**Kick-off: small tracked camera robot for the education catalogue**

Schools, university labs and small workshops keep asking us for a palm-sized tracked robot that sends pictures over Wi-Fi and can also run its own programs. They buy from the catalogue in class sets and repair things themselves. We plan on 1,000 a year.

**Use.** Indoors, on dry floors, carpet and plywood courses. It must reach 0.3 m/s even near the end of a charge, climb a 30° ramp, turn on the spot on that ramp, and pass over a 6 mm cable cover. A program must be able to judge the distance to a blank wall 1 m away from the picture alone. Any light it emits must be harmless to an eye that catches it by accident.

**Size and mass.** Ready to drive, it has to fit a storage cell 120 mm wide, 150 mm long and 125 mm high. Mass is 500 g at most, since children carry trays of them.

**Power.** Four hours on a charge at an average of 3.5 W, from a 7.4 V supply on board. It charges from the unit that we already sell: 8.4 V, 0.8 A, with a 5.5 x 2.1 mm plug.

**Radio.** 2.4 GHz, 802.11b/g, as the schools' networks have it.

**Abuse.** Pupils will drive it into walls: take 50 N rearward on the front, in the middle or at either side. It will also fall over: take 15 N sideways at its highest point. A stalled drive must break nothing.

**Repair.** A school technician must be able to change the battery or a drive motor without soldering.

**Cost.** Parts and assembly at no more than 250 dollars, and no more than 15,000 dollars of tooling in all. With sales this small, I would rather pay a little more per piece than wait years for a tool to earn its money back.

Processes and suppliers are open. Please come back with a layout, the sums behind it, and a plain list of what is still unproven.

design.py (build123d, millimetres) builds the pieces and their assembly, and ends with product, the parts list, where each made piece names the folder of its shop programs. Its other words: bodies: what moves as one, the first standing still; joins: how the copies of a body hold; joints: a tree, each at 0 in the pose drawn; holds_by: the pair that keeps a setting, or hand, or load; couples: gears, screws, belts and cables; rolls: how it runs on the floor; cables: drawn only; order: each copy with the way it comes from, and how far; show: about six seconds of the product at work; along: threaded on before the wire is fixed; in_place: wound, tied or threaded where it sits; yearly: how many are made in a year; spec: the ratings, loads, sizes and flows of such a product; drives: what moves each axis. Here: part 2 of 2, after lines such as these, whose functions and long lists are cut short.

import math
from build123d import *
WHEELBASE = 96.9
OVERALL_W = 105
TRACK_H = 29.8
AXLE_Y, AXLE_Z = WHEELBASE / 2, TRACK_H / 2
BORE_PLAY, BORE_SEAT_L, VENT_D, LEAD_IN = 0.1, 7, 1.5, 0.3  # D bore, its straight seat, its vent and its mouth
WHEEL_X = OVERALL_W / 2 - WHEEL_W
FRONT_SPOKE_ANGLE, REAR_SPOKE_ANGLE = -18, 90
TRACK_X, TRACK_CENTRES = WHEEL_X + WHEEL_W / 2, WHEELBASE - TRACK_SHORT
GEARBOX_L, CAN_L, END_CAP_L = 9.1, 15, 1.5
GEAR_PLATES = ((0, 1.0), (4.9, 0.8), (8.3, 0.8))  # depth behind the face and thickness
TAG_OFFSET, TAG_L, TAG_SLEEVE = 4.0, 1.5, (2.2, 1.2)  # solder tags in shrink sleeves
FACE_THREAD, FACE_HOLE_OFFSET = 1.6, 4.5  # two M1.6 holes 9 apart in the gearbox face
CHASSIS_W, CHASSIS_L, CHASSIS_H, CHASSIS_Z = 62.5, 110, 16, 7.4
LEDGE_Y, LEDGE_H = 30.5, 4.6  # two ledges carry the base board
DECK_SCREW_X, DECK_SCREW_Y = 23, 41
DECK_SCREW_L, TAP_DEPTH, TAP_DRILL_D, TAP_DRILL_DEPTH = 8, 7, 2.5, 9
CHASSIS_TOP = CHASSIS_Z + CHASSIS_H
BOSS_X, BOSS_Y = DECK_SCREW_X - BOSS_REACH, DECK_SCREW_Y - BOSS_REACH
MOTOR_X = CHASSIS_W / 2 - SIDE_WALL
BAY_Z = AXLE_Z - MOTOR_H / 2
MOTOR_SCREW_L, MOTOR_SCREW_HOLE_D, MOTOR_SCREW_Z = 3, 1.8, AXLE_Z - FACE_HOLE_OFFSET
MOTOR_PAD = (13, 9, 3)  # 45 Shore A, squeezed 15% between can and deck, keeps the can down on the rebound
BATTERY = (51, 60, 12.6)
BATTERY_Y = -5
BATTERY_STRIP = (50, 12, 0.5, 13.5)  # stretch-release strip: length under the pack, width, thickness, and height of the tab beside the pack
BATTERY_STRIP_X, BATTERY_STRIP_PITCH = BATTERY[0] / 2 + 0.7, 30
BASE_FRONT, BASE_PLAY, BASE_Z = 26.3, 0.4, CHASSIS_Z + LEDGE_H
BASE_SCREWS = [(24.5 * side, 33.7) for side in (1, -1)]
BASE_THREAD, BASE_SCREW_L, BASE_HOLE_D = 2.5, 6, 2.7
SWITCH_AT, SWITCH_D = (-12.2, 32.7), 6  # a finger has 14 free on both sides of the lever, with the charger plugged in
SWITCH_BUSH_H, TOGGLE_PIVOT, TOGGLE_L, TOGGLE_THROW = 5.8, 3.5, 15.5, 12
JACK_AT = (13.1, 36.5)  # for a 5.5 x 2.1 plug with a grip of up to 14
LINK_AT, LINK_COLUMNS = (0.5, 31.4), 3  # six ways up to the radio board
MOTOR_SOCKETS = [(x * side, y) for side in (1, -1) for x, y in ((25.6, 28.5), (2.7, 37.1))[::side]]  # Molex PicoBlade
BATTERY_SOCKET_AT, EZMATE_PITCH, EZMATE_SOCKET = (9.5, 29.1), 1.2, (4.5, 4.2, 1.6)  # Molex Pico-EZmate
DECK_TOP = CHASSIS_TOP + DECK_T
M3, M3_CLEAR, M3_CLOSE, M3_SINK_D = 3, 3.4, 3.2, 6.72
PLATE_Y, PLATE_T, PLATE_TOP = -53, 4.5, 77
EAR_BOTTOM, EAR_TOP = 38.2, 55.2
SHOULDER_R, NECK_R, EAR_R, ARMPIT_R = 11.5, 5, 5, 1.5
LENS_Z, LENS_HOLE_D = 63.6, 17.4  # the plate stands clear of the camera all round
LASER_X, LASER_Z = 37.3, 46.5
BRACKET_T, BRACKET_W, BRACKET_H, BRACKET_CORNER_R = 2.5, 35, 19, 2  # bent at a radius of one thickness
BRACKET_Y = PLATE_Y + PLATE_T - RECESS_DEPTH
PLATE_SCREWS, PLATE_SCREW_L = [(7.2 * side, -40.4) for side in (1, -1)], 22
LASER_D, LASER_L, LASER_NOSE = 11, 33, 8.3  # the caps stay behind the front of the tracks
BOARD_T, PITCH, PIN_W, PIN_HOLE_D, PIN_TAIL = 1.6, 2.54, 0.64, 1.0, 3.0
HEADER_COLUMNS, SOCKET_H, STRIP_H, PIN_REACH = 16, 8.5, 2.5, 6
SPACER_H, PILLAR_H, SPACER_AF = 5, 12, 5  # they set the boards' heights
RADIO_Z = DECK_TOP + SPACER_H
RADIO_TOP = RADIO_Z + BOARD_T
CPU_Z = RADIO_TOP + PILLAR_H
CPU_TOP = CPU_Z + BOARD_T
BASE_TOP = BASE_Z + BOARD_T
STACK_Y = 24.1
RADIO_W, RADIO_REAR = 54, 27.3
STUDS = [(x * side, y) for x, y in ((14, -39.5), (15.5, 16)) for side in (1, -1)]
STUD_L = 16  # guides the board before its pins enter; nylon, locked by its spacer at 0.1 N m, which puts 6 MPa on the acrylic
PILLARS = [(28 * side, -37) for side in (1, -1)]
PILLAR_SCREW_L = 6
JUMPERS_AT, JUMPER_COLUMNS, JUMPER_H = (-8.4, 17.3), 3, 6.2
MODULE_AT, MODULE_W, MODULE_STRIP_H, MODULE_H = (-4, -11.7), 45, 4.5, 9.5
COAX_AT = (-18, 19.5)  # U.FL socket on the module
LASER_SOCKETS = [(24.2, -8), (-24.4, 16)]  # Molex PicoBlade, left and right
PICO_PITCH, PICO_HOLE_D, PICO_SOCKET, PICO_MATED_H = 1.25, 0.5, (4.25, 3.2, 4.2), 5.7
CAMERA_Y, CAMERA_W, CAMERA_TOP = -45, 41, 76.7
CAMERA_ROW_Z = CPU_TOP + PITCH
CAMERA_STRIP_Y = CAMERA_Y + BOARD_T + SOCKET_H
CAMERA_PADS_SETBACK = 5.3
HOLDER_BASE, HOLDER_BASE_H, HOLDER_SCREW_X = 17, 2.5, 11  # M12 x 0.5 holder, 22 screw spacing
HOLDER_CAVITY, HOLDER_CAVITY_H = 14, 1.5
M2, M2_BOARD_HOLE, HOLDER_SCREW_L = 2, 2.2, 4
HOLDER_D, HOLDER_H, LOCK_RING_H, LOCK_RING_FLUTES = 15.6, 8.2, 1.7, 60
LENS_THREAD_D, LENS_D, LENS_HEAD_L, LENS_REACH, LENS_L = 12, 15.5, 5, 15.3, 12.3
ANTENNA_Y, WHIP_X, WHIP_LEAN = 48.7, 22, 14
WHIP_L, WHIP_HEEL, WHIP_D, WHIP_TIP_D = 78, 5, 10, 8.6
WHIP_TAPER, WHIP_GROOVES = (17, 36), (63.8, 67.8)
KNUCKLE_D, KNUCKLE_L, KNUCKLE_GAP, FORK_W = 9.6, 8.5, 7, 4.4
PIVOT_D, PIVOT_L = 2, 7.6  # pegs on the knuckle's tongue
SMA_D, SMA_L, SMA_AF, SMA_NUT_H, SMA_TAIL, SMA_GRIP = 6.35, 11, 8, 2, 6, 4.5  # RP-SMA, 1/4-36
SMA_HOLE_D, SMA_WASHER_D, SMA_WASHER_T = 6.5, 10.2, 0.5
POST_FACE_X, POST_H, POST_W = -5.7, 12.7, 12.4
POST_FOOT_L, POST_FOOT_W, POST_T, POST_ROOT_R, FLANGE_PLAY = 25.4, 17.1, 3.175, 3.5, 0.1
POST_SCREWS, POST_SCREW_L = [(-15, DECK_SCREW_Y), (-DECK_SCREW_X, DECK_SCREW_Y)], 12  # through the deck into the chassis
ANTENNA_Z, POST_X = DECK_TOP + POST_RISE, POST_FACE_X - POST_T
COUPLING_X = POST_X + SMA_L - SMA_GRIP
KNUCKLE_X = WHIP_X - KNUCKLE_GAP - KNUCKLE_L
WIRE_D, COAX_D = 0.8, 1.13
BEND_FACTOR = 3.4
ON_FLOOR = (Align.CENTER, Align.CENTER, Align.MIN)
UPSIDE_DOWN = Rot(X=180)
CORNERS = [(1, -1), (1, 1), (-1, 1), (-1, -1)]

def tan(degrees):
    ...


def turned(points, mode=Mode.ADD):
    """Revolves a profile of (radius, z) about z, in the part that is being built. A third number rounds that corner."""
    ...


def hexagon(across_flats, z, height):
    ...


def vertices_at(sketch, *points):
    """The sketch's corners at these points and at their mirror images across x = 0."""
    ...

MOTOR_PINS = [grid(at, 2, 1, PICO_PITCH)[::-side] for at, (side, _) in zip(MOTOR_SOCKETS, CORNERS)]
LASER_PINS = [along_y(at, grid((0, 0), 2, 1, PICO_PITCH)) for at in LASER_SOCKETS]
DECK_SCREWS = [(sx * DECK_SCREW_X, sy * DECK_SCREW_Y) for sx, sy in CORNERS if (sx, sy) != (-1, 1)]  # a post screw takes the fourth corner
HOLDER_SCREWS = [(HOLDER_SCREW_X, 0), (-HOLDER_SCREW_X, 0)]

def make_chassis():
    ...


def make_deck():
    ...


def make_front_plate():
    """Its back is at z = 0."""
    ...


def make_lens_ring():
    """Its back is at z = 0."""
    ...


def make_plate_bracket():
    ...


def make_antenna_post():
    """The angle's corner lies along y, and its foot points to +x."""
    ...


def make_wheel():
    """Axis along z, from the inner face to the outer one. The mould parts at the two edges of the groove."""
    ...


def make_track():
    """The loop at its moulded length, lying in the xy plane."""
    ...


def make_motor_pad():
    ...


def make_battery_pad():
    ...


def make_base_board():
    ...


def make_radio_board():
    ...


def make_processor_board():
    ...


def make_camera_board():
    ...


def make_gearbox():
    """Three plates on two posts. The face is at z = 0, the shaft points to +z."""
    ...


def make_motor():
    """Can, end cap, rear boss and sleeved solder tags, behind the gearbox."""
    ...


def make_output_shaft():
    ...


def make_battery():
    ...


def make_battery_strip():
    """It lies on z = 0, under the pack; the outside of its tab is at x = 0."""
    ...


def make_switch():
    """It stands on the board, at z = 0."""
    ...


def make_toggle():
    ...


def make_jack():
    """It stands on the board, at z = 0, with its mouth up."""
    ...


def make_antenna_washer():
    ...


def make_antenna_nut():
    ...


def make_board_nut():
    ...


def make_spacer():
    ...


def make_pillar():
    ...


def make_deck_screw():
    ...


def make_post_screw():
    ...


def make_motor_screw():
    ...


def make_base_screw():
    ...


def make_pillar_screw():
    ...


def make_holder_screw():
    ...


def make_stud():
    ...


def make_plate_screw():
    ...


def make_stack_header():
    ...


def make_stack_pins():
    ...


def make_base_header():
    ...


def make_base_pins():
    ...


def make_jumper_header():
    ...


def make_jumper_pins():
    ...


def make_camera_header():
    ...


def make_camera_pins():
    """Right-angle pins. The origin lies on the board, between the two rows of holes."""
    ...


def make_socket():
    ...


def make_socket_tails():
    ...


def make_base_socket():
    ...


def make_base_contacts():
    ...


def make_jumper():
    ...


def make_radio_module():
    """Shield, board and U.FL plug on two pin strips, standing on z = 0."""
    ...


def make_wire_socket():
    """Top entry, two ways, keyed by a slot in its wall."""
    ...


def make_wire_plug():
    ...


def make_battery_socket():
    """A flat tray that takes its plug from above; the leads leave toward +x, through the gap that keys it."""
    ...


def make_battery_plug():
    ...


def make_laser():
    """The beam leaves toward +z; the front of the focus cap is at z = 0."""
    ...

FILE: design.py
def make_lens_holder():
    with BuildPart() as holder:
        with BuildSketch():
            RectangleRounded(HOLDER_BASE, HOLDER_BASE, 1)
            SlotCenterToCenter(2 * HOLDER_SCREW_X, 2.2 * M2)
        extrude(amount=HOLDER_BASE_H)
        turned([(0, 0), (HOLDER_D / 2, 0), (HOLDER_D / 2, HOLDER_H - LEAD_IN), (HOLDER_D / 2 - LEAD_IN, HOLDER_H), (0, HOLDER_H)])
        Hole(LENS_THREAD_D / 2)
        Box(HOLDER_CAVITY, HOLDER_CAVITY, HOLDER_CAVITY_H, align=ON_FLOOR, mode=Mode.SUBTRACT)
        with Locations(*HOLDER_SCREWS):
            Hole(M2 / 2)
    return holder.part


def make_lock_ring():
    with BuildPart() as ring:
        Cylinder(LENS_D / 2, LOCK_RING_H, align=ON_FLOOR)
        chamfer(ring.edges().filter_by(GeomType.CIRCLE), LEAD_IN)
        with PolarLocations(LENS_D / 2, LOCK_RING_FLUTES):
            Box(0.25, 0.25, LOCK_RING_H, rotation=(0, 0, 45), align=ON_FLOOR, mode=Mode.SUBTRACT)
        Hole(LENS_THREAD_D / 2)
    return ring.part


def make_lens():
    """Its front is at z = 0."""
    r = LENS_D / 2
    with BuildPart() as lens:
        turned([(0, -LENS_L), (LENS_THREAD_D / 2, -LENS_L), (LENS_THREAD_D / 2, -LENS_HEAD_L), (r - 0.3, -LENS_HEAD_L), (r, 0.3 - LENS_HEAD_L), (r, -0.4), (r - 0.4, 0),
                (r - 1, 0), (r - 1.1, -0.6), (2.8, -0.8), (1.6, -1.6), (0, -1.6)])
        with Locations((0, 0, -3.2)):
            Sphere(2.2)
    return lens.part


def make_antenna_jack():
    """Its flange bears on z = 0."""
    with BuildPart() as jack:
        hexagon(SMA_AF, -SMA_NUT_H, SMA_NUT_H)
        turned([(0, -SMA_TAIL), (1.5, -SMA_TAIL), (1.5, 0), (SMA_D / 2, 0), (SMA_D / 2, SMA_L), (2.3, SMA_L), (2.3, SMA_L - 2), (0.45, SMA_L - 2), (0.45, SMA_L - 0.5), (0, SMA_L - 0.5)])
    return jack.part


def make_antenna_coupling():
    length = KNUCKLE_X - COUPLING_X
    with BuildPart() as coupling:
        turned([(SMA_D / 2, 0), (WHIP_D / 2 - 0.4, 0), (WHIP_D / 2, 0.4), (WHIP_D / 2, length - 0.4), (WHIP_D / 2 - 0.4, length), (2.5, length), (2.5, length + 4),
                (3, length + 4), (3, length + 5), (0, length + 5), (0, SMA_GRIP), (SMA_D / 2, SMA_GRIP)])
        with BuildSketch():
            with PolarLocations(WHIP_D / 2, 24):
                Rectangle(0.4, 0.4, rotation=45)
        extrude(amount=length / 2, mode=Mode.SUBTRACT)
    return coupling.part


def make_antenna_knuckle():
    """It swivels on the coupling; the whip folds on its tongue, about y."""
    r, pivot = KNUCKLE_D / 2, KNUCKLE_L + KNUCKLE_GAP
    with BuildPart() as knuckle:
        turned([(2.5, 0), (r - 0.3, 0), (r, 0.3), (r, KNUCKLE_L - 2), (r - 0.4, KNUCKLE_L - 1.6), (r, KNUCKLE_L - 1.2), (r, KNUCKLE_L), (r - 1, KNUCKLE_L + 1), (0, KNUCKLE_L + 1),
                (0, 5), (3, 5), (3, 4), (2.5, 4)])
        with BuildSketch(Plane.XZ):
            with Locations((0, pivot)):
                Circle(3)
                Rectangle(6, KNUCKLE_GAP, align=(Align.CENTER, Align.MAX))
        extrude(amount=FORK_W / 2, both=True)
        with Locations((0, 0, pivot)):
            Cylinder(PIVOT_D / 2, PIVOT_L, rotation=(90, 0, 0))
    return knuckle.part


def make_antenna_whip():
    """It rises along z from the pivot."""
    base, tip = WHIP_D / 2, WHIP_TIP_D / 2
    grooves = [p for z in WHIP_GROOVES for p in ((tip, z - 0.35), (tip - 0.35, z), (tip, z + 0.35))]
    with BuildPart() as whip:
        with BuildSketch(Plane.XZ) as profile:
            Polygon((0, -WHIP_HEEL), (base, -WHIP_HEEL), (base, WHIP_TAPER[0]), (tip, WHIP_TAPER[1]), *grooves, (tip, WHIP_L), (0, WHIP_L), align=None)
            fillet(vertices_at(profile, (tip, WHIP_L)), tip - 0.3)
            fillet(vertices_at(profile, (base, -WHIP_HEEL)), 2.5)
        revolve(axis=Axis.Z)
        with BuildSketch(Plane.XZ):
            Circle(3.1)
            with Locations((3, 3)):
                Rectangle(WHIP_D, WHIP_D, align=Align.MAX)
        extrude(amount=FORK_W / 2, both=True, mode=Mode.SUBTRACT)
        Cylinder(PIVOT_D / 2, PIVOT_L + 0.4, rotation=(90, 0, 0), mode=Mode.SUBTRACT)
    return whip.part


# ---------------------------------------------------------------- places


def axle(corner, x, angle=90):
    """On a wheel's axis with z pointing outward; x lies at this angle, from the rear upward."""
    side, end = corner
    return Plane((side * x, end * AXLE_Y, AXLE_Z), (0, math.cos(math.radians(angle)), math.sin(math.radians(angle))), (side, 0, 0)).location


def facing_front(x, y, z):
    return Pos(x, y, z) * Rot(X=90)


def facing_left(x, y, z):
    return Plane((x, y, z), (0, 1, 0), (1, 0, 0)).location


SPOKE_ANGLES = [FRONT_SPOKE_ANGLE if end < 0 else REAR_SPOKE_ANGLE for _, end in CORNERS]
CAMERA_FACE = facing_front(0, CAMERA_Y, LENS_Z)
CAMERA_SOCKET = Pos(0, CAMERA_Y + BOARD_T, CAMERA_ROW_Z) * Rot(X=-90)
STACK_SOCKET = Pos(0, STACK_Y, CPU_Z) * UPSIDE_DOWN
WHIP = Pos(WHIP_X, ANTENNA_Y, ANTENNA_Z) * Rot(X=-WHIP_LEAN)
LASER_REAR_Y = PLATE_Y - LASER_NOSE + LASER_L
BATTERY_Z = BAY_Z + BATTERY_STRIP[2]
BASE_HEADER = Pos(*LINK_AT, RADIO_Z) * UPSIDE_DOWN
MOTOR_PLUGS = [Pos(*at, BASE_TOP) * Rot(Z=90 + 90 * side) for at, (side, _) in zip(MOTOR_SOCKETS, CORNERS)]

if __name__ == "__main__":
    gearbox, motor, shaft, wheel, track = make_gearbox(), make_motor(), make_output_shaft(), make_wheel(), make_track()
    motor_pad, deck_screw, stud, spacer, board_nut = make_motor_pad(), make_deck_screw(), make_stud(), make_spacer(), make_board_nut()
    battery_strip, pillar, pillar_screw, holder_screw = make_battery_strip(), make_pillar(), make_pillar_screw(), make_holder_screw()
    motor_screw, base_screw, post_screw, plate_screw, lens_ring = make_motor_screw(), make_base_screw(), make_post_screw(), make_plate_screw(), make_lens_ring()
    socket, tails, jumper, laser, wire_socket, wire_plug = make_socket(), make_socket_tails(), make_jumper(), make_laser(), make_wire_socket(), make_wire_plug()
    assembly = Compound(children=[
        Pos(0, 0, CHASSIS_Z) * make_chassis(),  # Chassis-1
        *[Pos(BATTERY_STRIP_X, BATTERY_Y + side * BATTERY_STRIP_PITCH / 2, BAY_Z) * battery_strip for side in (1, -1)],  # Battery strip
        Pos(0, BATTERY_Y, BATTERY_Z + BATTERY[2]) * make_battery_pad(),  # Battery pad-1
        Pos(0, BATTERY_Y, BATTERY_Z + BATTERY[2] / 2) * make_battery(),  # Battery-1
        Pos(0, 0, BASE_Z) * make_base_board(),  # Base board-1
        *[Pos(x, y, BASE_TOP) * base_screw for x, y in BASE_SCREWS],  # Base screw
        Pos(*BATTERY_SOCKET_AT, BASE_TOP) * make_battery_socket(),  # Battery socket-1
        Pos(*BATTERY_SOCKET_AT, BASE_TOP) * make_battery_plug(),  # Battery plug-1
        *[place * wire_socket for place in MOTOR_PLUGS],  # Motor socket
        *[place * wire_plug for place in MOTOR_PLUGS],  # Motor plug
        Pos(*LINK_AT, BASE_TOP) * make_base_socket(),  # Base socket-1
        Pos(*LINK_AT, BASE_TOP) * make_base_contacts(),  # Base contacts-1
        Pos(*SWITCH_AT, BASE_TOP) * make_switch(),  # Power switch-1
        Pos(*SWITCH_AT, DECK_TOP + TOGGLE_PIVOT) * Rot(Y=TOGGLE_THROW) * make_toggle(),  # Toggle-1
        Pos(*JACK_AT, BASE_TOP) * make_jack(),  # Charging jack-1
        *[axle(corner, MOTOR_X) * gearbox for corner in CORNERS],  # Gearbox
        *[axle(corner, MOTOR_X) * motor for corner in CORNERS],  # Motor
        *[axle(corner, MOTOR_X, angle) * shaft for corner, angle in zip(CORNERS, SPOKE_ANGLES)],  # Output shaft
        *[axle(corner, CHASSIS_W / 2) * Pos(-FACE_HOLE_OFFSET, 0) * motor_screw for corner in CORNERS],  # Motor screw
        *[Pos(sx * (MOTOR_X - GEARBOX_L - MOTOR_PAD[0] / 2 - 0.5), sy * AXLE_Y, CHASSIS_TOP - MOTOR_PAD[2]) * motor_pad for sx, sy in CORNERS],  # Motor pad
        *[axle(corner, WHEEL_X, angle) * wheel for corner, angle in zip(CORNERS, SPOKE_ANGLES)],  # Wheel
        *[facing_left(side * TRACK_X, 0, AXLE_Z) * track for side in (1, -1)],  # Track
        Pos(0, 0, CHASSIS_TOP) * make_deck(),  # Deck-1
        *[Pos(x, y, DECK_TOP) * deck_screw for x, y in DECK_SCREWS],  # Deck screw
        *[Pos(x, y, CHASSIS_TOP) * UPSIDE_DOWN * stud for x, y in STUDS],  # Stud
        *[Pos(x, y, DECK_TOP) * spacer for x, y in STUDS],  # Spacer
        Pos(POST_FACE_X, ANTENNA_Y, DECK_TOP) * Rot(Z=180) * make_antenna_post(),  # Antenna post-1
        *[Pos(x, y, DECK_TOP + POST_T) * post_screw for x, y in POST_SCREWS],  # Post screw
        facing_left(POST_X, ANTENNA_Y, ANTENNA_Z) * make_antenna_jack(),  # Antenna jack-1
        facing_left(POST_FACE_X, ANTENNA_Y, ANTENNA_Z) * make_antenna_washer(),  # Antenna washer-1
        facing_left(POST_FACE_X + SMA_WASHER_T, ANTENNA_Y, ANTENNA_Z) * make_antenna_nut(),  # Antenna nut-1
        facing_left(COUPLING_X, ANTENNA_Y, ANTENNA_Z) * make_antenna_coupling(),  # Antenna coupling-1
        WHIP * Pos(KNUCKLE_X - WHIP_X, 0, 0) * Rot(Y=90) * make_antenna_knuckle(),  # Antenna knuckle-1
        WHIP * make_antenna_whip(),  # Antenna whip-1
        Pos(0, 0, RADIO_Z) * make_radio_board(),  # Radio board-1
        *[Pos(x, y, RADIO_TOP) * board_nut for x, y in STUDS],  # Board nut
        Pos(*MODULE_AT, RADIO_TOP) * make_radio_module(),  # Radio module-1
        Pos(0, STACK_Y, RADIO_TOP) * make_stack_header(),  # Stack header-1
        Pos(0, STACK_Y, RADIO_TOP) * make_stack_pins(),  # Stack pins-1
        BASE_HEADER * make_base_header(),  # Base header-1
        BASE_HEADER * make_base_pins(),  # Base pins-1
        *[Pos(x, y, RADIO_TOP) * Rot(Z=90) * wire_socket for x, y in LASER_SOCKETS],  # Laser socket
        *[Pos(x, y, RADIO_TOP) * Rot(Z=90) * wire_plug for x, y in LASER_SOCKETS],  # Laser plug
        *[Pos(x, y, RADIO_TOP) * pillar for x, y in PILLARS],  # Pillar
        *[Pos(x, y, RADIO_Z) * UPSIDE_DOWN * pillar_screw for x, y in PILLARS],  # Pillar screw
        *[Pos(x, y, CPU_TOP) * pillar_screw for x, y in PILLARS],  # Pillar screw
        Pos(0, 0, CPU_Z) * make_processor_board(),  # Processor board-1
        *[place * socket for place in (STACK_SOCKET, CAMERA_SOCKET)],  # Board socket
        *[place * tails for place in (STACK_SOCKET, CAMERA_SOCKET)],  # Socket contacts
        Pos(*JUMPERS_AT, CPU_TOP) * make_jumper_header(),  # Jumper header-1
        Pos(*JUMPERS_AT, CPU_TOP) * make_jumper_pins(),  # Jumper pins-1
        *[Pos(JUMPERS_AT[0] + k * PITCH, JUMPERS_AT[1], CPU_TOP + STRIP_H) * jumper for k in (0, 1)],  # Jumper
        Pos(0, CAMERA_STRIP_Y, CAMERA_ROW_Z) * Rot(X=-90) * make_camera_header(),  # Camera header-1
        Pos(0, CAMERA_STRIP_Y + CAMERA_PADS_SETBACK, CPU_TOP) * make_camera_pins(),  # Camera pins-1
        CAMERA_FACE * Pos(0, 0, -BOARD_T) * make_camera_board(),  # Camera board-1
        CAMERA_FACE * make_lens_holder(),  # Lens holder-1
        *[CAMERA_FACE * Pos(x, y, -BOARD_T) * UPSIDE_DOWN * holder_screw for x, y in HOLDER_SCREWS],  # Holder screw
        CAMERA_FACE * Pos(0, 0, HOLDER_H) * make_lock_ring(),  # Lock ring-1
        CAMERA_FACE * Pos(0, 0, LENS_REACH) * make_lens(),  # Lens-1
        facing_front(0, PLATE_Y + PLATE_T, DECK_TOP) * make_front_plate(),  # Front plate-1
        *[facing_front(0, PLATE_Y - k * PLATE_T, LENS_Z) * lens_ring for k in (0, 1)],  # Lens ring
        Pos(0, BRACKET_Y, DECK_TOP) * make_plate_bracket(),  # Plate bracket-1
        *[Pos(x, y, CHASSIS_Z) * UPSIDE_DOWN * plate_screw for x, y in PLATE_SCREWS],  # Plate screw
        *[facing_front(side * LASER_X, PLATE_Y - LASER_NOSE, LASER_Z) * laser for side in (1, -1)],  # Laser
    ])


# ---------------------------------------------------------------- wiring


def lead(finish, d, *corners):
    """A wire along straight runs between these corners, each of which it rounds."""
    points, radius = [Vector(p) for p in corners], BEND_FACTOR * d
    marks = [(points[0], (points[1] - points[0]).normalized())]
    for before, corner, after in zip(points, points[1:], points[2:]):
        come, go = (corner - before).normalized(), (after - corner).normalized()
        half = come.get_angle(go) / 2
        inward, reach = (go - come).normalized(), radius * tan(half)
        apex = corner + inward * (radius / math.cos(math.radians(half)) - radius)
        marks += [(corner - come * reach, come), (apex, (come + go).normalized()), (corner + go * reach, go)]
    marks.append((points[-1], (points[-1] - points[-2]).normalized()))
    marks = [m for m, following in zip(marks, marks[1:]) if (following[0] - m[0]).length > 0.3] + marks[-1:]
    return {"d": d, "finish": finish, "through": [["base", [round(v, 3) for v in at], [round(v, 4) for v in way]] for at, way in marks]}


RED, BLACK, BLUE, YELLOW = "red plastic", "black plastic", "blue plastic", "yellow plastic"
TAG_X = MOTOR_X - GEARBOX_L - CAN_L - TAG_L
BATTERY_REAR = BATTERY_Y + BATTERY[1] / 2
BEND_R = BEND_FACTOR * WIRE_D
LANE_X, FRONT_LANE_Y, FLANK_LANE_X = 0.6, 1.15 - BOSS_Y, MOTOR_X - 1.8  # in the wire ways, ahead of the battery and beside it


def over_into_plug(start, pin):
    """Up a slope from start, over, and straight down into a motor plug."""
    top, run = BASE_TOP + PICO_MATED_H, math.dist(start[:2], pin)
    slope = math.atan2(top - start[2], run - BEND_R) + math.asin(BEND_R / math.hypot(top - start[2], run - BEND_R))
    return [start, (*pin, start[2] + run * math.tan(slope)), (*pin, top)]


def motor_lead(finish, motor, way):
    """Way 0 is the upper tag. A rear motor's leads go straight to the base board, a front motor's along the battery."""
    (side, end), z = CORNERS[motor], AXLE_Z + (TAG_OFFSET, -TAG_OFFSET)[way]
    run = [(TAG_X, end * AXLE_Y), (LANE_X, end * AXLE_Y)]
    if end < 0:
        run += [(LANE_X, FRONT_LANE_Y), (FLANK_LANE_X, FRONT_LANE_Y), (FLANK_LANE_X, BATTERY_REAR - 2 * BEND_R)]
    *corners, last = [(side * x, y, z) for x, y in run]
    return lead(finish, WIRE_D, *corners, *over_into_plug(last, MOTOR_PINS[motor][way]))


def battery_lead(finish, side):
    """From the rear of the pack round and down to its plug."""
    mouth, y, z = BATTERY_SOCKET_AT[0] + EZMATE_SOCKET[0] / 2, BATTERY_SOCKET_AT[1] + side * EZMATE_PITCH / 2, BASE_TOP + 1
    x, high = mouth + 9 + side * EZMATE_PITCH / 2, z + 4
    return lead(finish, WIRE_D, (x, BATTERY_REAR, high), (x, y, high), (mouth + 2, y, z), (mouth, y, z))


def laser_lead(finish, side, pin, *slack):
    x, y = LASER_PINS[side < 0][pin]
    top, z = RADIO_TOP + PICO_MATED_H, LASER_Z + (0.5 - pin) * 2 * WIRE_D
    return lead(finish, WIRE_D, (side * LASER_X, LASER_REAR_Y, z), (side * LASER_X, slack[0], z), *slack[1:], (x, y, top + 4), (x, y, top))


# Rails. Pack: 7.4 V from the battery, through its own protection and its plug to the base board, there through a slow 2.5 A fuse and the toggle,
# and up the base header (3 A a pin) to the radio board; 2 A with all four motors stalled.
# Charge: 8.4 V, 0.8 A from the separate two-cell charger, through the jack, a 1.1 A resettable fuse and an ideal diode: the jack is dead without it, and blocks a reversed plug.
# 3.3 V, 0.8 A: step-down converter on the radio board, for radio, lasers and, through the stack header, processor and camera.
# 1.2 V, 0.3 A: converter on the processor board, for the core. 1.8 V and 2.5 V, 50 mA: regulators on the camera board.
# Left motors: one H-bridge of 4 A MOSFETs, 0.8 A at stall, on two pins of the base header. Right motors: the other. Each motor takes 0.4 A through its own plug on the base board.
# The right motors face the other way, so their bridge takes its forward and reverse signals crossed.
# Each bridge switches itself off for 10 s after 2 s above 0.4 A.
# Lasers: 3.3 V, 30 mA each, switched by a MOSFET, on their own plugs. Camera: the camera header. Antenna: the coaxial lead.
# The toggle is the stop: it takes the pack off the robot and puts it on the charging path. The chassis is on no net. There are no brakes, encoders or fans.
COAX_START = (MODULE_AT[0] + COAX_AT[0], MODULE_AT[1] + COAX_AT[1] + 1.4, RADIO_TOP + MODULE_STRIP_H + 2.5)
COAX_LANE_X = -DECK_SCREW_X - 4  # outside the post screws, and low, under the finger that works the toggle
cables = [
    battery_lead(RED, -1),
    battery_lead(BLACK, 1),
    *[motor_lead(finish, motor, way) for motor in range(4) for way, finish in enumerate((YELLOW, BLUE))],
    laser_lead(RED, 1, 0, -19, (34, -9, 42)),
    laser_lead(BLACK, 1, 1, -20, (37.5, -15, 31.5), (30.5, -24, 31.5), (30.5, -6, 31.5), (30.5, -6.5, 42.7)),
    laser_lead(RED, -1, 0, -20, (-33, 12, 43)),
    laser_lead(BLACK, -1, 1, -20, (-34, 14, 42)),
    lead("dark grey plastic", COAX_D, COAX_START, (COAX_START[0], COAX_START[1] + 3, COAX_START[2]), (COAX_START[0], RADIO_REAR, RADIO_TOP + 1.5), (COAX_LANE_X, DECK_SCREW_Y - 4, ANTENNA_Z),
         (COAX_LANE_X, ANTENNA_Y, ANTENNA_Z), (POST_X - SMA_TAIL, ANTENNA_Y, ANTENNA_Z)),
]


# ---------------------------------------------------------------- product


def copies(name, *numbers):
    return [f"{name}-{n}" for n in numbers or range(1, 5)]


def made(folder, material, finish):
    return {"folder": folder, "material": material, "finish": finish}


def bought(name, finish, material, grams, *threads):
    return {"bought": name, "finish": finish, "material": material, "grams": grams, **({"threads": list(threads)} if threads else {})}


def thread(male, d, pitch, start, end, at=(0, 0)):
    return {"male": male, "d": d, "pitch": pitch, "from": [*at, start], "to": [*at, end]}


def put(names, way=(0, 0, 1), travel=30):
    return {"put": [names] if isinstance(names, str) else names, "from": list(way), "travel": travel}


UP, DOWN, LEFT, RIGHT, FRONT, REAR = (0, 0, 1), (0, 0, -1), (1, 0, 0), (-1, 0, 0), (0, -1, 0), (0, 1, 0)
WHEEL_NAMES = ["front left", "rear left", "rear right", "front right"]
GEARMOTOR = "DC gear motor 12 x 10, 100:1, 5 to 14 V, 320 rpm at 7.2 V, D shaft 3 x 18, with sleeved leads"
SWITCH = "miniature toggle switch SPDT, 6 A, plain bush, board pins"
ANTENNA = "swivel antenna 2.4 GHz, 2 dBi, RP-SMA, with torque hinge"
STACK_HEADER = "stacking pin header 2 x 16, 2.54 mm, body 3.5 high, 3 A"
CAMERA_HEADER = "right-angle pin header 2 x 16, 2.54 mm, 3 A"
JUMPER_HEADER = "pin header 2 x 3, 2.54 mm, 3 A"
SOCKET = "pin socket 2 x 16, 2.54 mm, 3 A"
LINK_HEADER = "long-pin header 2 x 3, 2.54 mm, 3 A"
LINK_SOCKET = "pin socket 2 x 3, 2.54 mm, 3 A"
WIRE_SOCKET = bought("Molex PicoBlade 53047-0210 connector, 1 A", "#e6dfc8 plastic", "PA66", 0.1)
WIRE_PLUG = bought("Molex PicoBlade 51021-0200 plug with crimp contacts, 1 A", "#e6dfc8 plastic", "PA66", 0.1)
SMA_PITCH = 25.4 / 36
STALL_TORQUE = 0.055
WHIP_AXIS = [0, math.cos(math.radians(WHIP_LEAN)), -math.sin(math.radians(WHIP_LEAN))]

product = {
    "name": "SRV-1 Blackfin tracked camera robot",
    "yearly": 1000,
    "pieces": {
        "Chassis": {**made("chassis", "aluminium 6061-T6", "aluminium"), "threads": [*[thread(False, M3, 0.5, CHASSIS_H, CHASSIS_H - TAP_DEPTH, at) for at in DECK_SCREWS + POST_SCREWS],
                                                                                     *[thread(False, BASE_THREAD, 0.45, LEDGE_H, 0, at) for at in BASE_SCREWS]]},
        "Deck": made("deck", "acrylic", "#4a0a10 plastic"),
        "Front plate": made("front_plate", "acrylic", "#0c0c0e plastic"),
        "Lens ring": made("lens_ring", "acrylic", "#0c0c0e plastic"),
        "Plate bracket": {**made("plate_bracket", "stainless steel 304", "stainless steel"), "threads": [thread(False, M3, 0.5, 0, BRACKET_T, (x, y - BRACKET_Y)) for x, y in PLATE_SCREWS]},
        "Antenna post": made("antenna_post", "aluminium 6061-T6", "black anodised aluminium"),
        "Wheel": made("wheel", "ABS", "#c6c8c2 plastic"),
        "Track": made("track", "rubber NR", "black rubber"),
        "Motor pad": made("motor_pad", "rubber CR", "black rubber"),
        "Battery pad": made("battery_pad", "foam", "dark grey plastic"),
        "Base board": made("base_board", "FR4", "#1f8a55 plastic"),
        "Radio board": made("radio_board", "FR4", "#1f8a55 plastic"),
        "Processor board": made("processor_board", "FR4", "#a8281e plastic"),
        "Camera board": made("camera_board", "FR4", "black plastic"),
        "Gearbox": bought(GEARMOTOR, "brass", "brass", 2.6, *[thread(False, FACE_THREAD, 0.35, 0, -GEAR_PLATES[0][1], (side * FACE_HOLE_OFFSET, 0)) for side in (1, -1)]),
        "Motor": bought(GEARMOTOR, "zinc steel", "steel", 4.8),
        "Output shaft": bought(GEARMOTOR, "steel", "steel", 1.1),
        "Battery": bought("lithium-polymer battery 2S, 7.4 V 2000 mAh, with balancing protection board and thermistor", "#2d5fb0 plastic", "pouch cells", 85),
        "Battery strip": bought("stretch-release adhesive strip 12 x 63, 0.5 thick, with pull tab", "white plastic", "synthetic rubber", 0.4),
        "Battery plug": bought("Molex Pico-EZmate 78172-0002 plug with crimp contacts, 2.5 A", BLACK, "LCP", 0.1),
        "Battery socket": bought("Molex Pico-EZmate 78171-0002 connector, 2.5 A", BLACK, "LCP", 0.1),
        "Motor socket": WIRE_SOCKET,
        "Motor plug": WIRE_PLUG,
        "Power switch": bought(SWITCH, "nickel", "brass", 4),
        "Toggle": bought(SWITCH, "chrome", "brass", 1),
        "Charging jack": bought("upright DC jack 5.5 x 2.1 with board pins, 2.5 A", BLACK, "PBT", 1.5),
        "Motor screw": {"bought": f"ISO7045 M1.6x{MOTOR_SCREW_L}"},  # with threadlocker
        "Base screw": {"bought": f"ISO7045 M2.5x{BASE_SCREW_L}"},
        "Post screw": {"bought": f"ISO7380 M3x{POST_SCREW_L}", "finish": "stainless steel"},  # with a nylon locking patch
        "Plate screw": {"bought": f"ISO10642 M3x{PLATE_SCREW_L}"},  # with a nylon locking patch
        "Deck screw": {"bought": f"ISO7380 M3x{DECK_SCREW_L}", "finish": "stainless steel"},  # with a nylon locking patch: liquid threadlocker crazes acrylic
        "Stud": {"bought": f"ISO10642 M3x{STUD_L}", "material": "nylon PA66", "finish": "white plastic"},  # nylon, with the steel standard's head
        "Board nut": {"bought": "ISO4032 M3"},
        "Pillar screw": {"bought": f"ISO7045 M3x{PILLAR_SCREW_L}"},
        "Holder screw": {"bought": f"ISO7045 M2x{HOLDER_SCREW_L}"},
        "Spacer": bought("hexagon spacer M3 x 5, tapped through", "nickel", "brass", 0.6, thread(False, M3, 0.5, 0, SPACER_H)),
        "Pillar": bought("hexagon spacer M3 x 12, tapped through", "nickel", "brass", 1.5, thread(False, M3, 0.5, 0, PILLAR_H)),
        "Radio module": bought("Wi-Fi module 802.11b/g, 45 x 45, serial, 3.3 V 0.36 A", "steel", "shielded board", 14),
        "Stack header": bought(STACK_HEADER, BLACK, "PBT", 0.9),
        "Stack pins": bought(STACK_HEADER, "gold", "brass", 1.4),
        "Camera header": bought(CAMERA_HEADER, BLACK, "PBT", 0.7),
        "Camera pins": bought(CAMERA_HEADER, "gold", "brass", 1.8),
        "Jumper header": bought(JUMPER_HEADER, BLACK, "PBT", 0.1),
        "Jumper pins": bought(JUMPER_HEADER, "gold", "brass", 0.2),
        "Board socket": bought(SOCKET, BLACK, "PBT", 1.9),
        "Socket contacts": bought(SOCKET, "tin", "phosphor bronze", 0.8),
        "Jumper": bought("jumper shunt 2.54 mm", BLACK, "PBT", 0.1),
        "Base socket": bought(LINK_SOCKET, BLACK, "PBT", 0.4),
        "Base contacts": bought(LINK_SOCKET, "tin", "phosphor bronze", 0.15),
        "Base header": bought(LINK_HEADER, BLACK, "PBT", 0.1),
        "Base pins": bought(LINK_HEADER, "gold", "brass", 0.4),
        "Laser socket": WIRE_SOCKET,
        "Laser plug": WIRE_PLUG,
        "Laser": bought("laser module 11 x 33, 650 nm, class 2, 3.3 V 0.1 W", "chrome", "brass", 12),
        "Lens holder": bought("lens holder M12 x 0.5, 22 mm screw spacing", "#1c1d20 paint", "aluminium", 2.6, thread(False, LENS_THREAD_D, 0.5, HOLDER_CAVITY_H, HOLDER_H),
                              *[thread(False, M2, 0.4, 0, HOLDER_BASE_H, at) for at in HOLDER_SCREWS]),

        "Lock ring": bought("lens lock ring M12 x 0.5", "#2a2c30 paint", "aluminium", 0.3, thread(False, LENS_THREAD_D, 0.5, 0, LOCK_RING_H)),
        "Lens": bought("board lens 3.6 mm f/2.0, M12 x 0.5", "#1c1d20 paint", "aluminium and glass", 4, thread(True, LENS_THREAD_D, 0.5, -LENS_L, -LENS_HEAD_L)),
        "Antenna jack": bought("RP-SMA bulkhead jack on a U.FL pigtail", "gold", "brass", 3, thread(True, SMA_D, SMA_PITCH, 0, SMA_L)),
        "Antenna washer": bought("lock washer for a 1/4-36 bush", "gold", "phosphor bronze", 0.2),
        "Antenna nut": bought("panel nut 1/4-36, 8 across flats", "gold", "brass", 0.4, thread(False, SMA_D, SMA_PITCH, 0, SMA_NUT_H)),
        "Antenna coupling": bought(ANTENNA, BLACK, "brass", 3, thread(False, SMA_D, SMA_PITCH, 0, SMA_GRIP)),
        "Antenna knuckle": bought(ANTENNA, BLACK, "PC", 1),
        "Antenna whip": bought(ANTENNA, "#242628 plastic", "PC", 5),
    },
    "bodies": {
        "base": ["Chassis-1"],
        **{f"{name} wheel": [f"Wheel-{n}", f"Output shaft-{n}"] for n, name in enumerate(WHEEL_NAMES, 1)},
        "knuckle": ["Antenna knuckle-1"],
        "whip": ["Antenna whip-1"],
        "toggle": ["Toggle-1"],
    },
    "joins": [
        *[[f"Wheel-{n}", f"Output shaft-{n}", "glue"] for n in range(1, 5)],
        *[[strip, part, "glue"] for strip in copies("Battery strip", 1, 2) for part in ("Chassis-1", "Battery-1")],
        ["Battery pad-1", "Battery-1", "glue"],
        *[[f"Motor pad-{n}", f"Motor-{n}", "glue"] for n in range(1, 5)],
        ["Front plate-1", "Plate bracket-1", "glue"],  # methacrylate adhesive; 50 N at the plate's top edge pulls on the bond's lower end with 3 MPa and presses on its upper end with 6
        *[[laser, "Front plate-1", "glue"] for laser in copies("Laser", 1, 2)],
        ["Lens ring-1", "Front plate-1", "glue"],
        ["Lens ring-2", "Lens ring-1", "glue"],
        *[[part, "Base board-1", "solder"] for part in ("Power switch-1", "Charging jack-1", "Base contacts-1", "Battery socket-1", *copies("Motor socket"))],
        *[[part, "Radio board-1", "solder"] for part in ("Radio module-1", "Stack pins-1", "Base pins-1", *copies("Laser socket", 1, 2))],
        *[[part, "Processor board-1", "solder"] for part in ("Socket contacts-1", "Jumper pins-1", "Camera pins-1")],
        ["Socket contacts-2", "Camera board-1", "solder"],
        ["Battery plug-1", "Battery socket-1", "press"],
        ["Board socket-1", "Stack pins-1", "press"],
        ["Board socket-2", "Camera pins-1", "press"],
        *[[jumper, "Jumper pins-1", "press"] for jumper in copies("Jumper", 1, 2)],
        ["Base pins-1", "Base socket-1", "press"],
        *[[f"Motor plug-{n}", f"Motor socket-{n}", "press"] for n in range(1, 5)],
        *[[f"Laser plug-{n}", f"Laser socket-{n}", "press"] for n in (1, 2)],
    ],
    "joints": [
        *[{"name": name, "type": "hinge", "on": "base", "moves": f"{name} wheel", "at": [side * MOTOR_X, end * AXLE_Y, AXLE_Z], "axis": LEFT}
          for name, (side, end) in zip(WHEEL_NAMES, CORNERS)],
        # The swivel itself is endless; with the whip folded up, its range is the room between processor board and deck
        {"name": "antenna swivel", "type": "hinge", "on": "base", "moves": "knuckle", "at": [KNUCKLE_X, ANTENNA_Y, ANTENNA_Z], "axis": LEFT, "range": [-94, 57],
         "holds_by": ["Antenna coupling-1", "Antenna knuckle-1"]},
        {"name": "antenna fold", "type": "hinge", "on": "knuckle", "moves": "whip", "at": [WHIP_X, ANTENNA_Y, ANTENNA_Z], "axis": WHIP_AXIS, "range": [0, 90],
         "holds_by": ["Antenna knuckle-1", "Antenna whip-1"]},
        {"name": "power", "type": "hinge", "on": "base", "moves": "toggle", "at": [*SWITCH_AT, DECK_TOP + TOGGLE_PIVOT], "axis": REAR, "range": [-2 * TOGGLE_THROW, 0],
         "holds_by": ["Power switch-1", "Toggle-1"]},
    ],
    "couples": [
        {"follows": "front left", "drive": "rear left", "between": ["Wheel-1", "Wheel-2"], "belt": "Track-1"},
        {"follows": "front right", "drive": "rear right", "between": ["Wheel-4", "Wheel-3"], "belt": "Track-2"},
    ],
    "drives": [{"joint": name, "by": [f"Gearbox-{n}", f"Output shaft-{n}"], "rated": 0.02, "peak": STALL_TORQUE, "speed": 1920, "brake": False} for n, name in enumerate(WHEEL_NAMES, 1)],
    "rolls": {"along": FRONT, "wheels": [[name, f"Wheel-{n}"] for n, name in enumerate(WHEEL_NAMES, 1)]},
    "cables": cables,
    "order": [
        {"put": ["Chassis-1"]},
        {"group": "base board", "steps": [
            {"put": ["Base board-1"]},
            put(["Battery socket-1", "Charging jack-1", *copies("Motor socket")]),
            put(["Base socket-1", "Base contacts-1"]),
            put(["Power switch-1", "Toggle-1"]),
        ]},
        put("@base board"),
        put(copies("Base screw", 1, 2)),
        *[put([f"Gearbox-{n}", f"Motor-{n}", f"Output shaft-{n}"]) for n in range(1, 5)],
        put(copies("Motor screw", 1, 2), LEFT),
        put(copies("Motor screw", 3, 4), RIGHT),
        put(copies("Motor plug")),
        put(copies("Motor pad")),
        put(copies("Battery strip", 1, 2)),
        put("Battery-1"),
        put("Battery pad-1"),
        put("Battery plug-1"),
        {"group": "deck", "steps": [{"put": ["Deck-1"]}, put(copies("Stud"), DOWN), put(copies("Spacer"))]},
        {"put": ["@deck"], "path": [[0, 0, 6], [2.7, 0, 19], [0, 0, 40]]},
        put(copies("Deck screw", 1, 2, 3)),
        {"group": "post", "steps": [{"put": ["Antenna post-1"]}, put("Antenna jack-1", RIGHT), put("Antenna washer-1", LEFT), put("Antenna nut-1", LEFT)]},
        put("@post"),
        put(copies("Post screw", 1, 2)),
        put(copies("Wheel", 1, 2), LEFT),
        put(copies("Wheel", 3, 4), RIGHT),
        {"put": copies("Track", 1, 2), "in_place": "opened"},  # the endless loops are stretched over the wheels
        {"group": "radio", "steps": [
            {"put": ["Radio board-1"]},
            put(["Stack header-1", "Stack pins-1"]),
            put(["Base header-1", "Base pins-1"], DOWN),
            put(["Radio module-1", *copies("Laser socket", 1, 2)]),
            put(copies("Pillar screw", 1, 2), DOWN),
            put(copies("Pillar", 1, 2)),
        ]},
        put("@radio", UP, 40),
        put(copies("Board nut")),
        {"group": "camera", "steps": [
            {"put": ["Camera board-1"]},
            put(["Board socket-2", "Socket contacts-2"], REAR),
            put("Lens holder-1", FRONT),
            put(copies("Holder screw", 1, 2), REAR),
            put("Lock ring-1", FRONT),
            put("Lens-1", FRONT),
        ]},
        {"group": "head", "steps": [
            {"put": ["Processor board-1"]},
            put(["Board socket-1", "Socket contacts-1"], DOWN),
            put(["Camera header-1", "Camera pins-1"]),
            put(["Jumper header-1", "Jumper pins-1"]),
            put("Jumper-1"),
            put("Jumper-2"),
            put("@camera", FRONT),
        ]},
        put("@head", UP, 60),
        put(copies("Pillar screw", 3, 4), UP, 40),
        {"group": "face", "steps": [{"put": ["Front plate-1"]}, put("Lens ring-1", FRONT), put("Lens ring-2", FRONT), put("Plate bracket-1", REAR), put(copies("Laser", 1, 2), REAR, 40)]},
        put("@face", FRONT, 40),
        put(copies("Plate screw", 1, 2), DOWN),
        *[{"put": [f"Laser plug-{n}"], "path": [[0, 0, 5], [30 * side, 0, 5]]} for n, side in ((1, 1), (2, -1))],
        put(["Antenna coupling-1", "Antenna knuckle-1", "Antenna whip-1"], LEFT, 70),
    ],
    "show": [
        {"move": {"roll": 200}, "seconds": 2},
        {"light": True, "seconds": 0.8},
        {"move": {"roll": 0}, "seconds": 2},
        {"move": {"power": -2 * TOGGLE_THROW, "antenna swivel": WHIP_LEAN - 90}, "seconds": 0.7},
        {"move": {"power": 0, "antenna swivel": 0}, "seconds": 0.7},
    ],
    "spec": {"grams": 402, "size": [OVERALL_W, WHEELBASE + TRACK_H, None], "volts": 7.4, "watts": 3.5, "run_hours": 4,
             # A stalled wheel; running into a wall; falling over onto the antenna
             "loads": [{"joint": "rear left", "newton_metres": STALL_TORQUE},
                       {"on": "Front plate-1", "newtons": 50, "way": REAR, "at": [LASER_X, PLATE_Y, EAR_TOP - EAR_R / 2]},
                       {"on": "Antenna whip-1", "newtons": 15, "way": RIGHT, "at": [round(v, 1) for v in (WHIP * Pos(0, 0, WHIP_L)).position]}]},
}
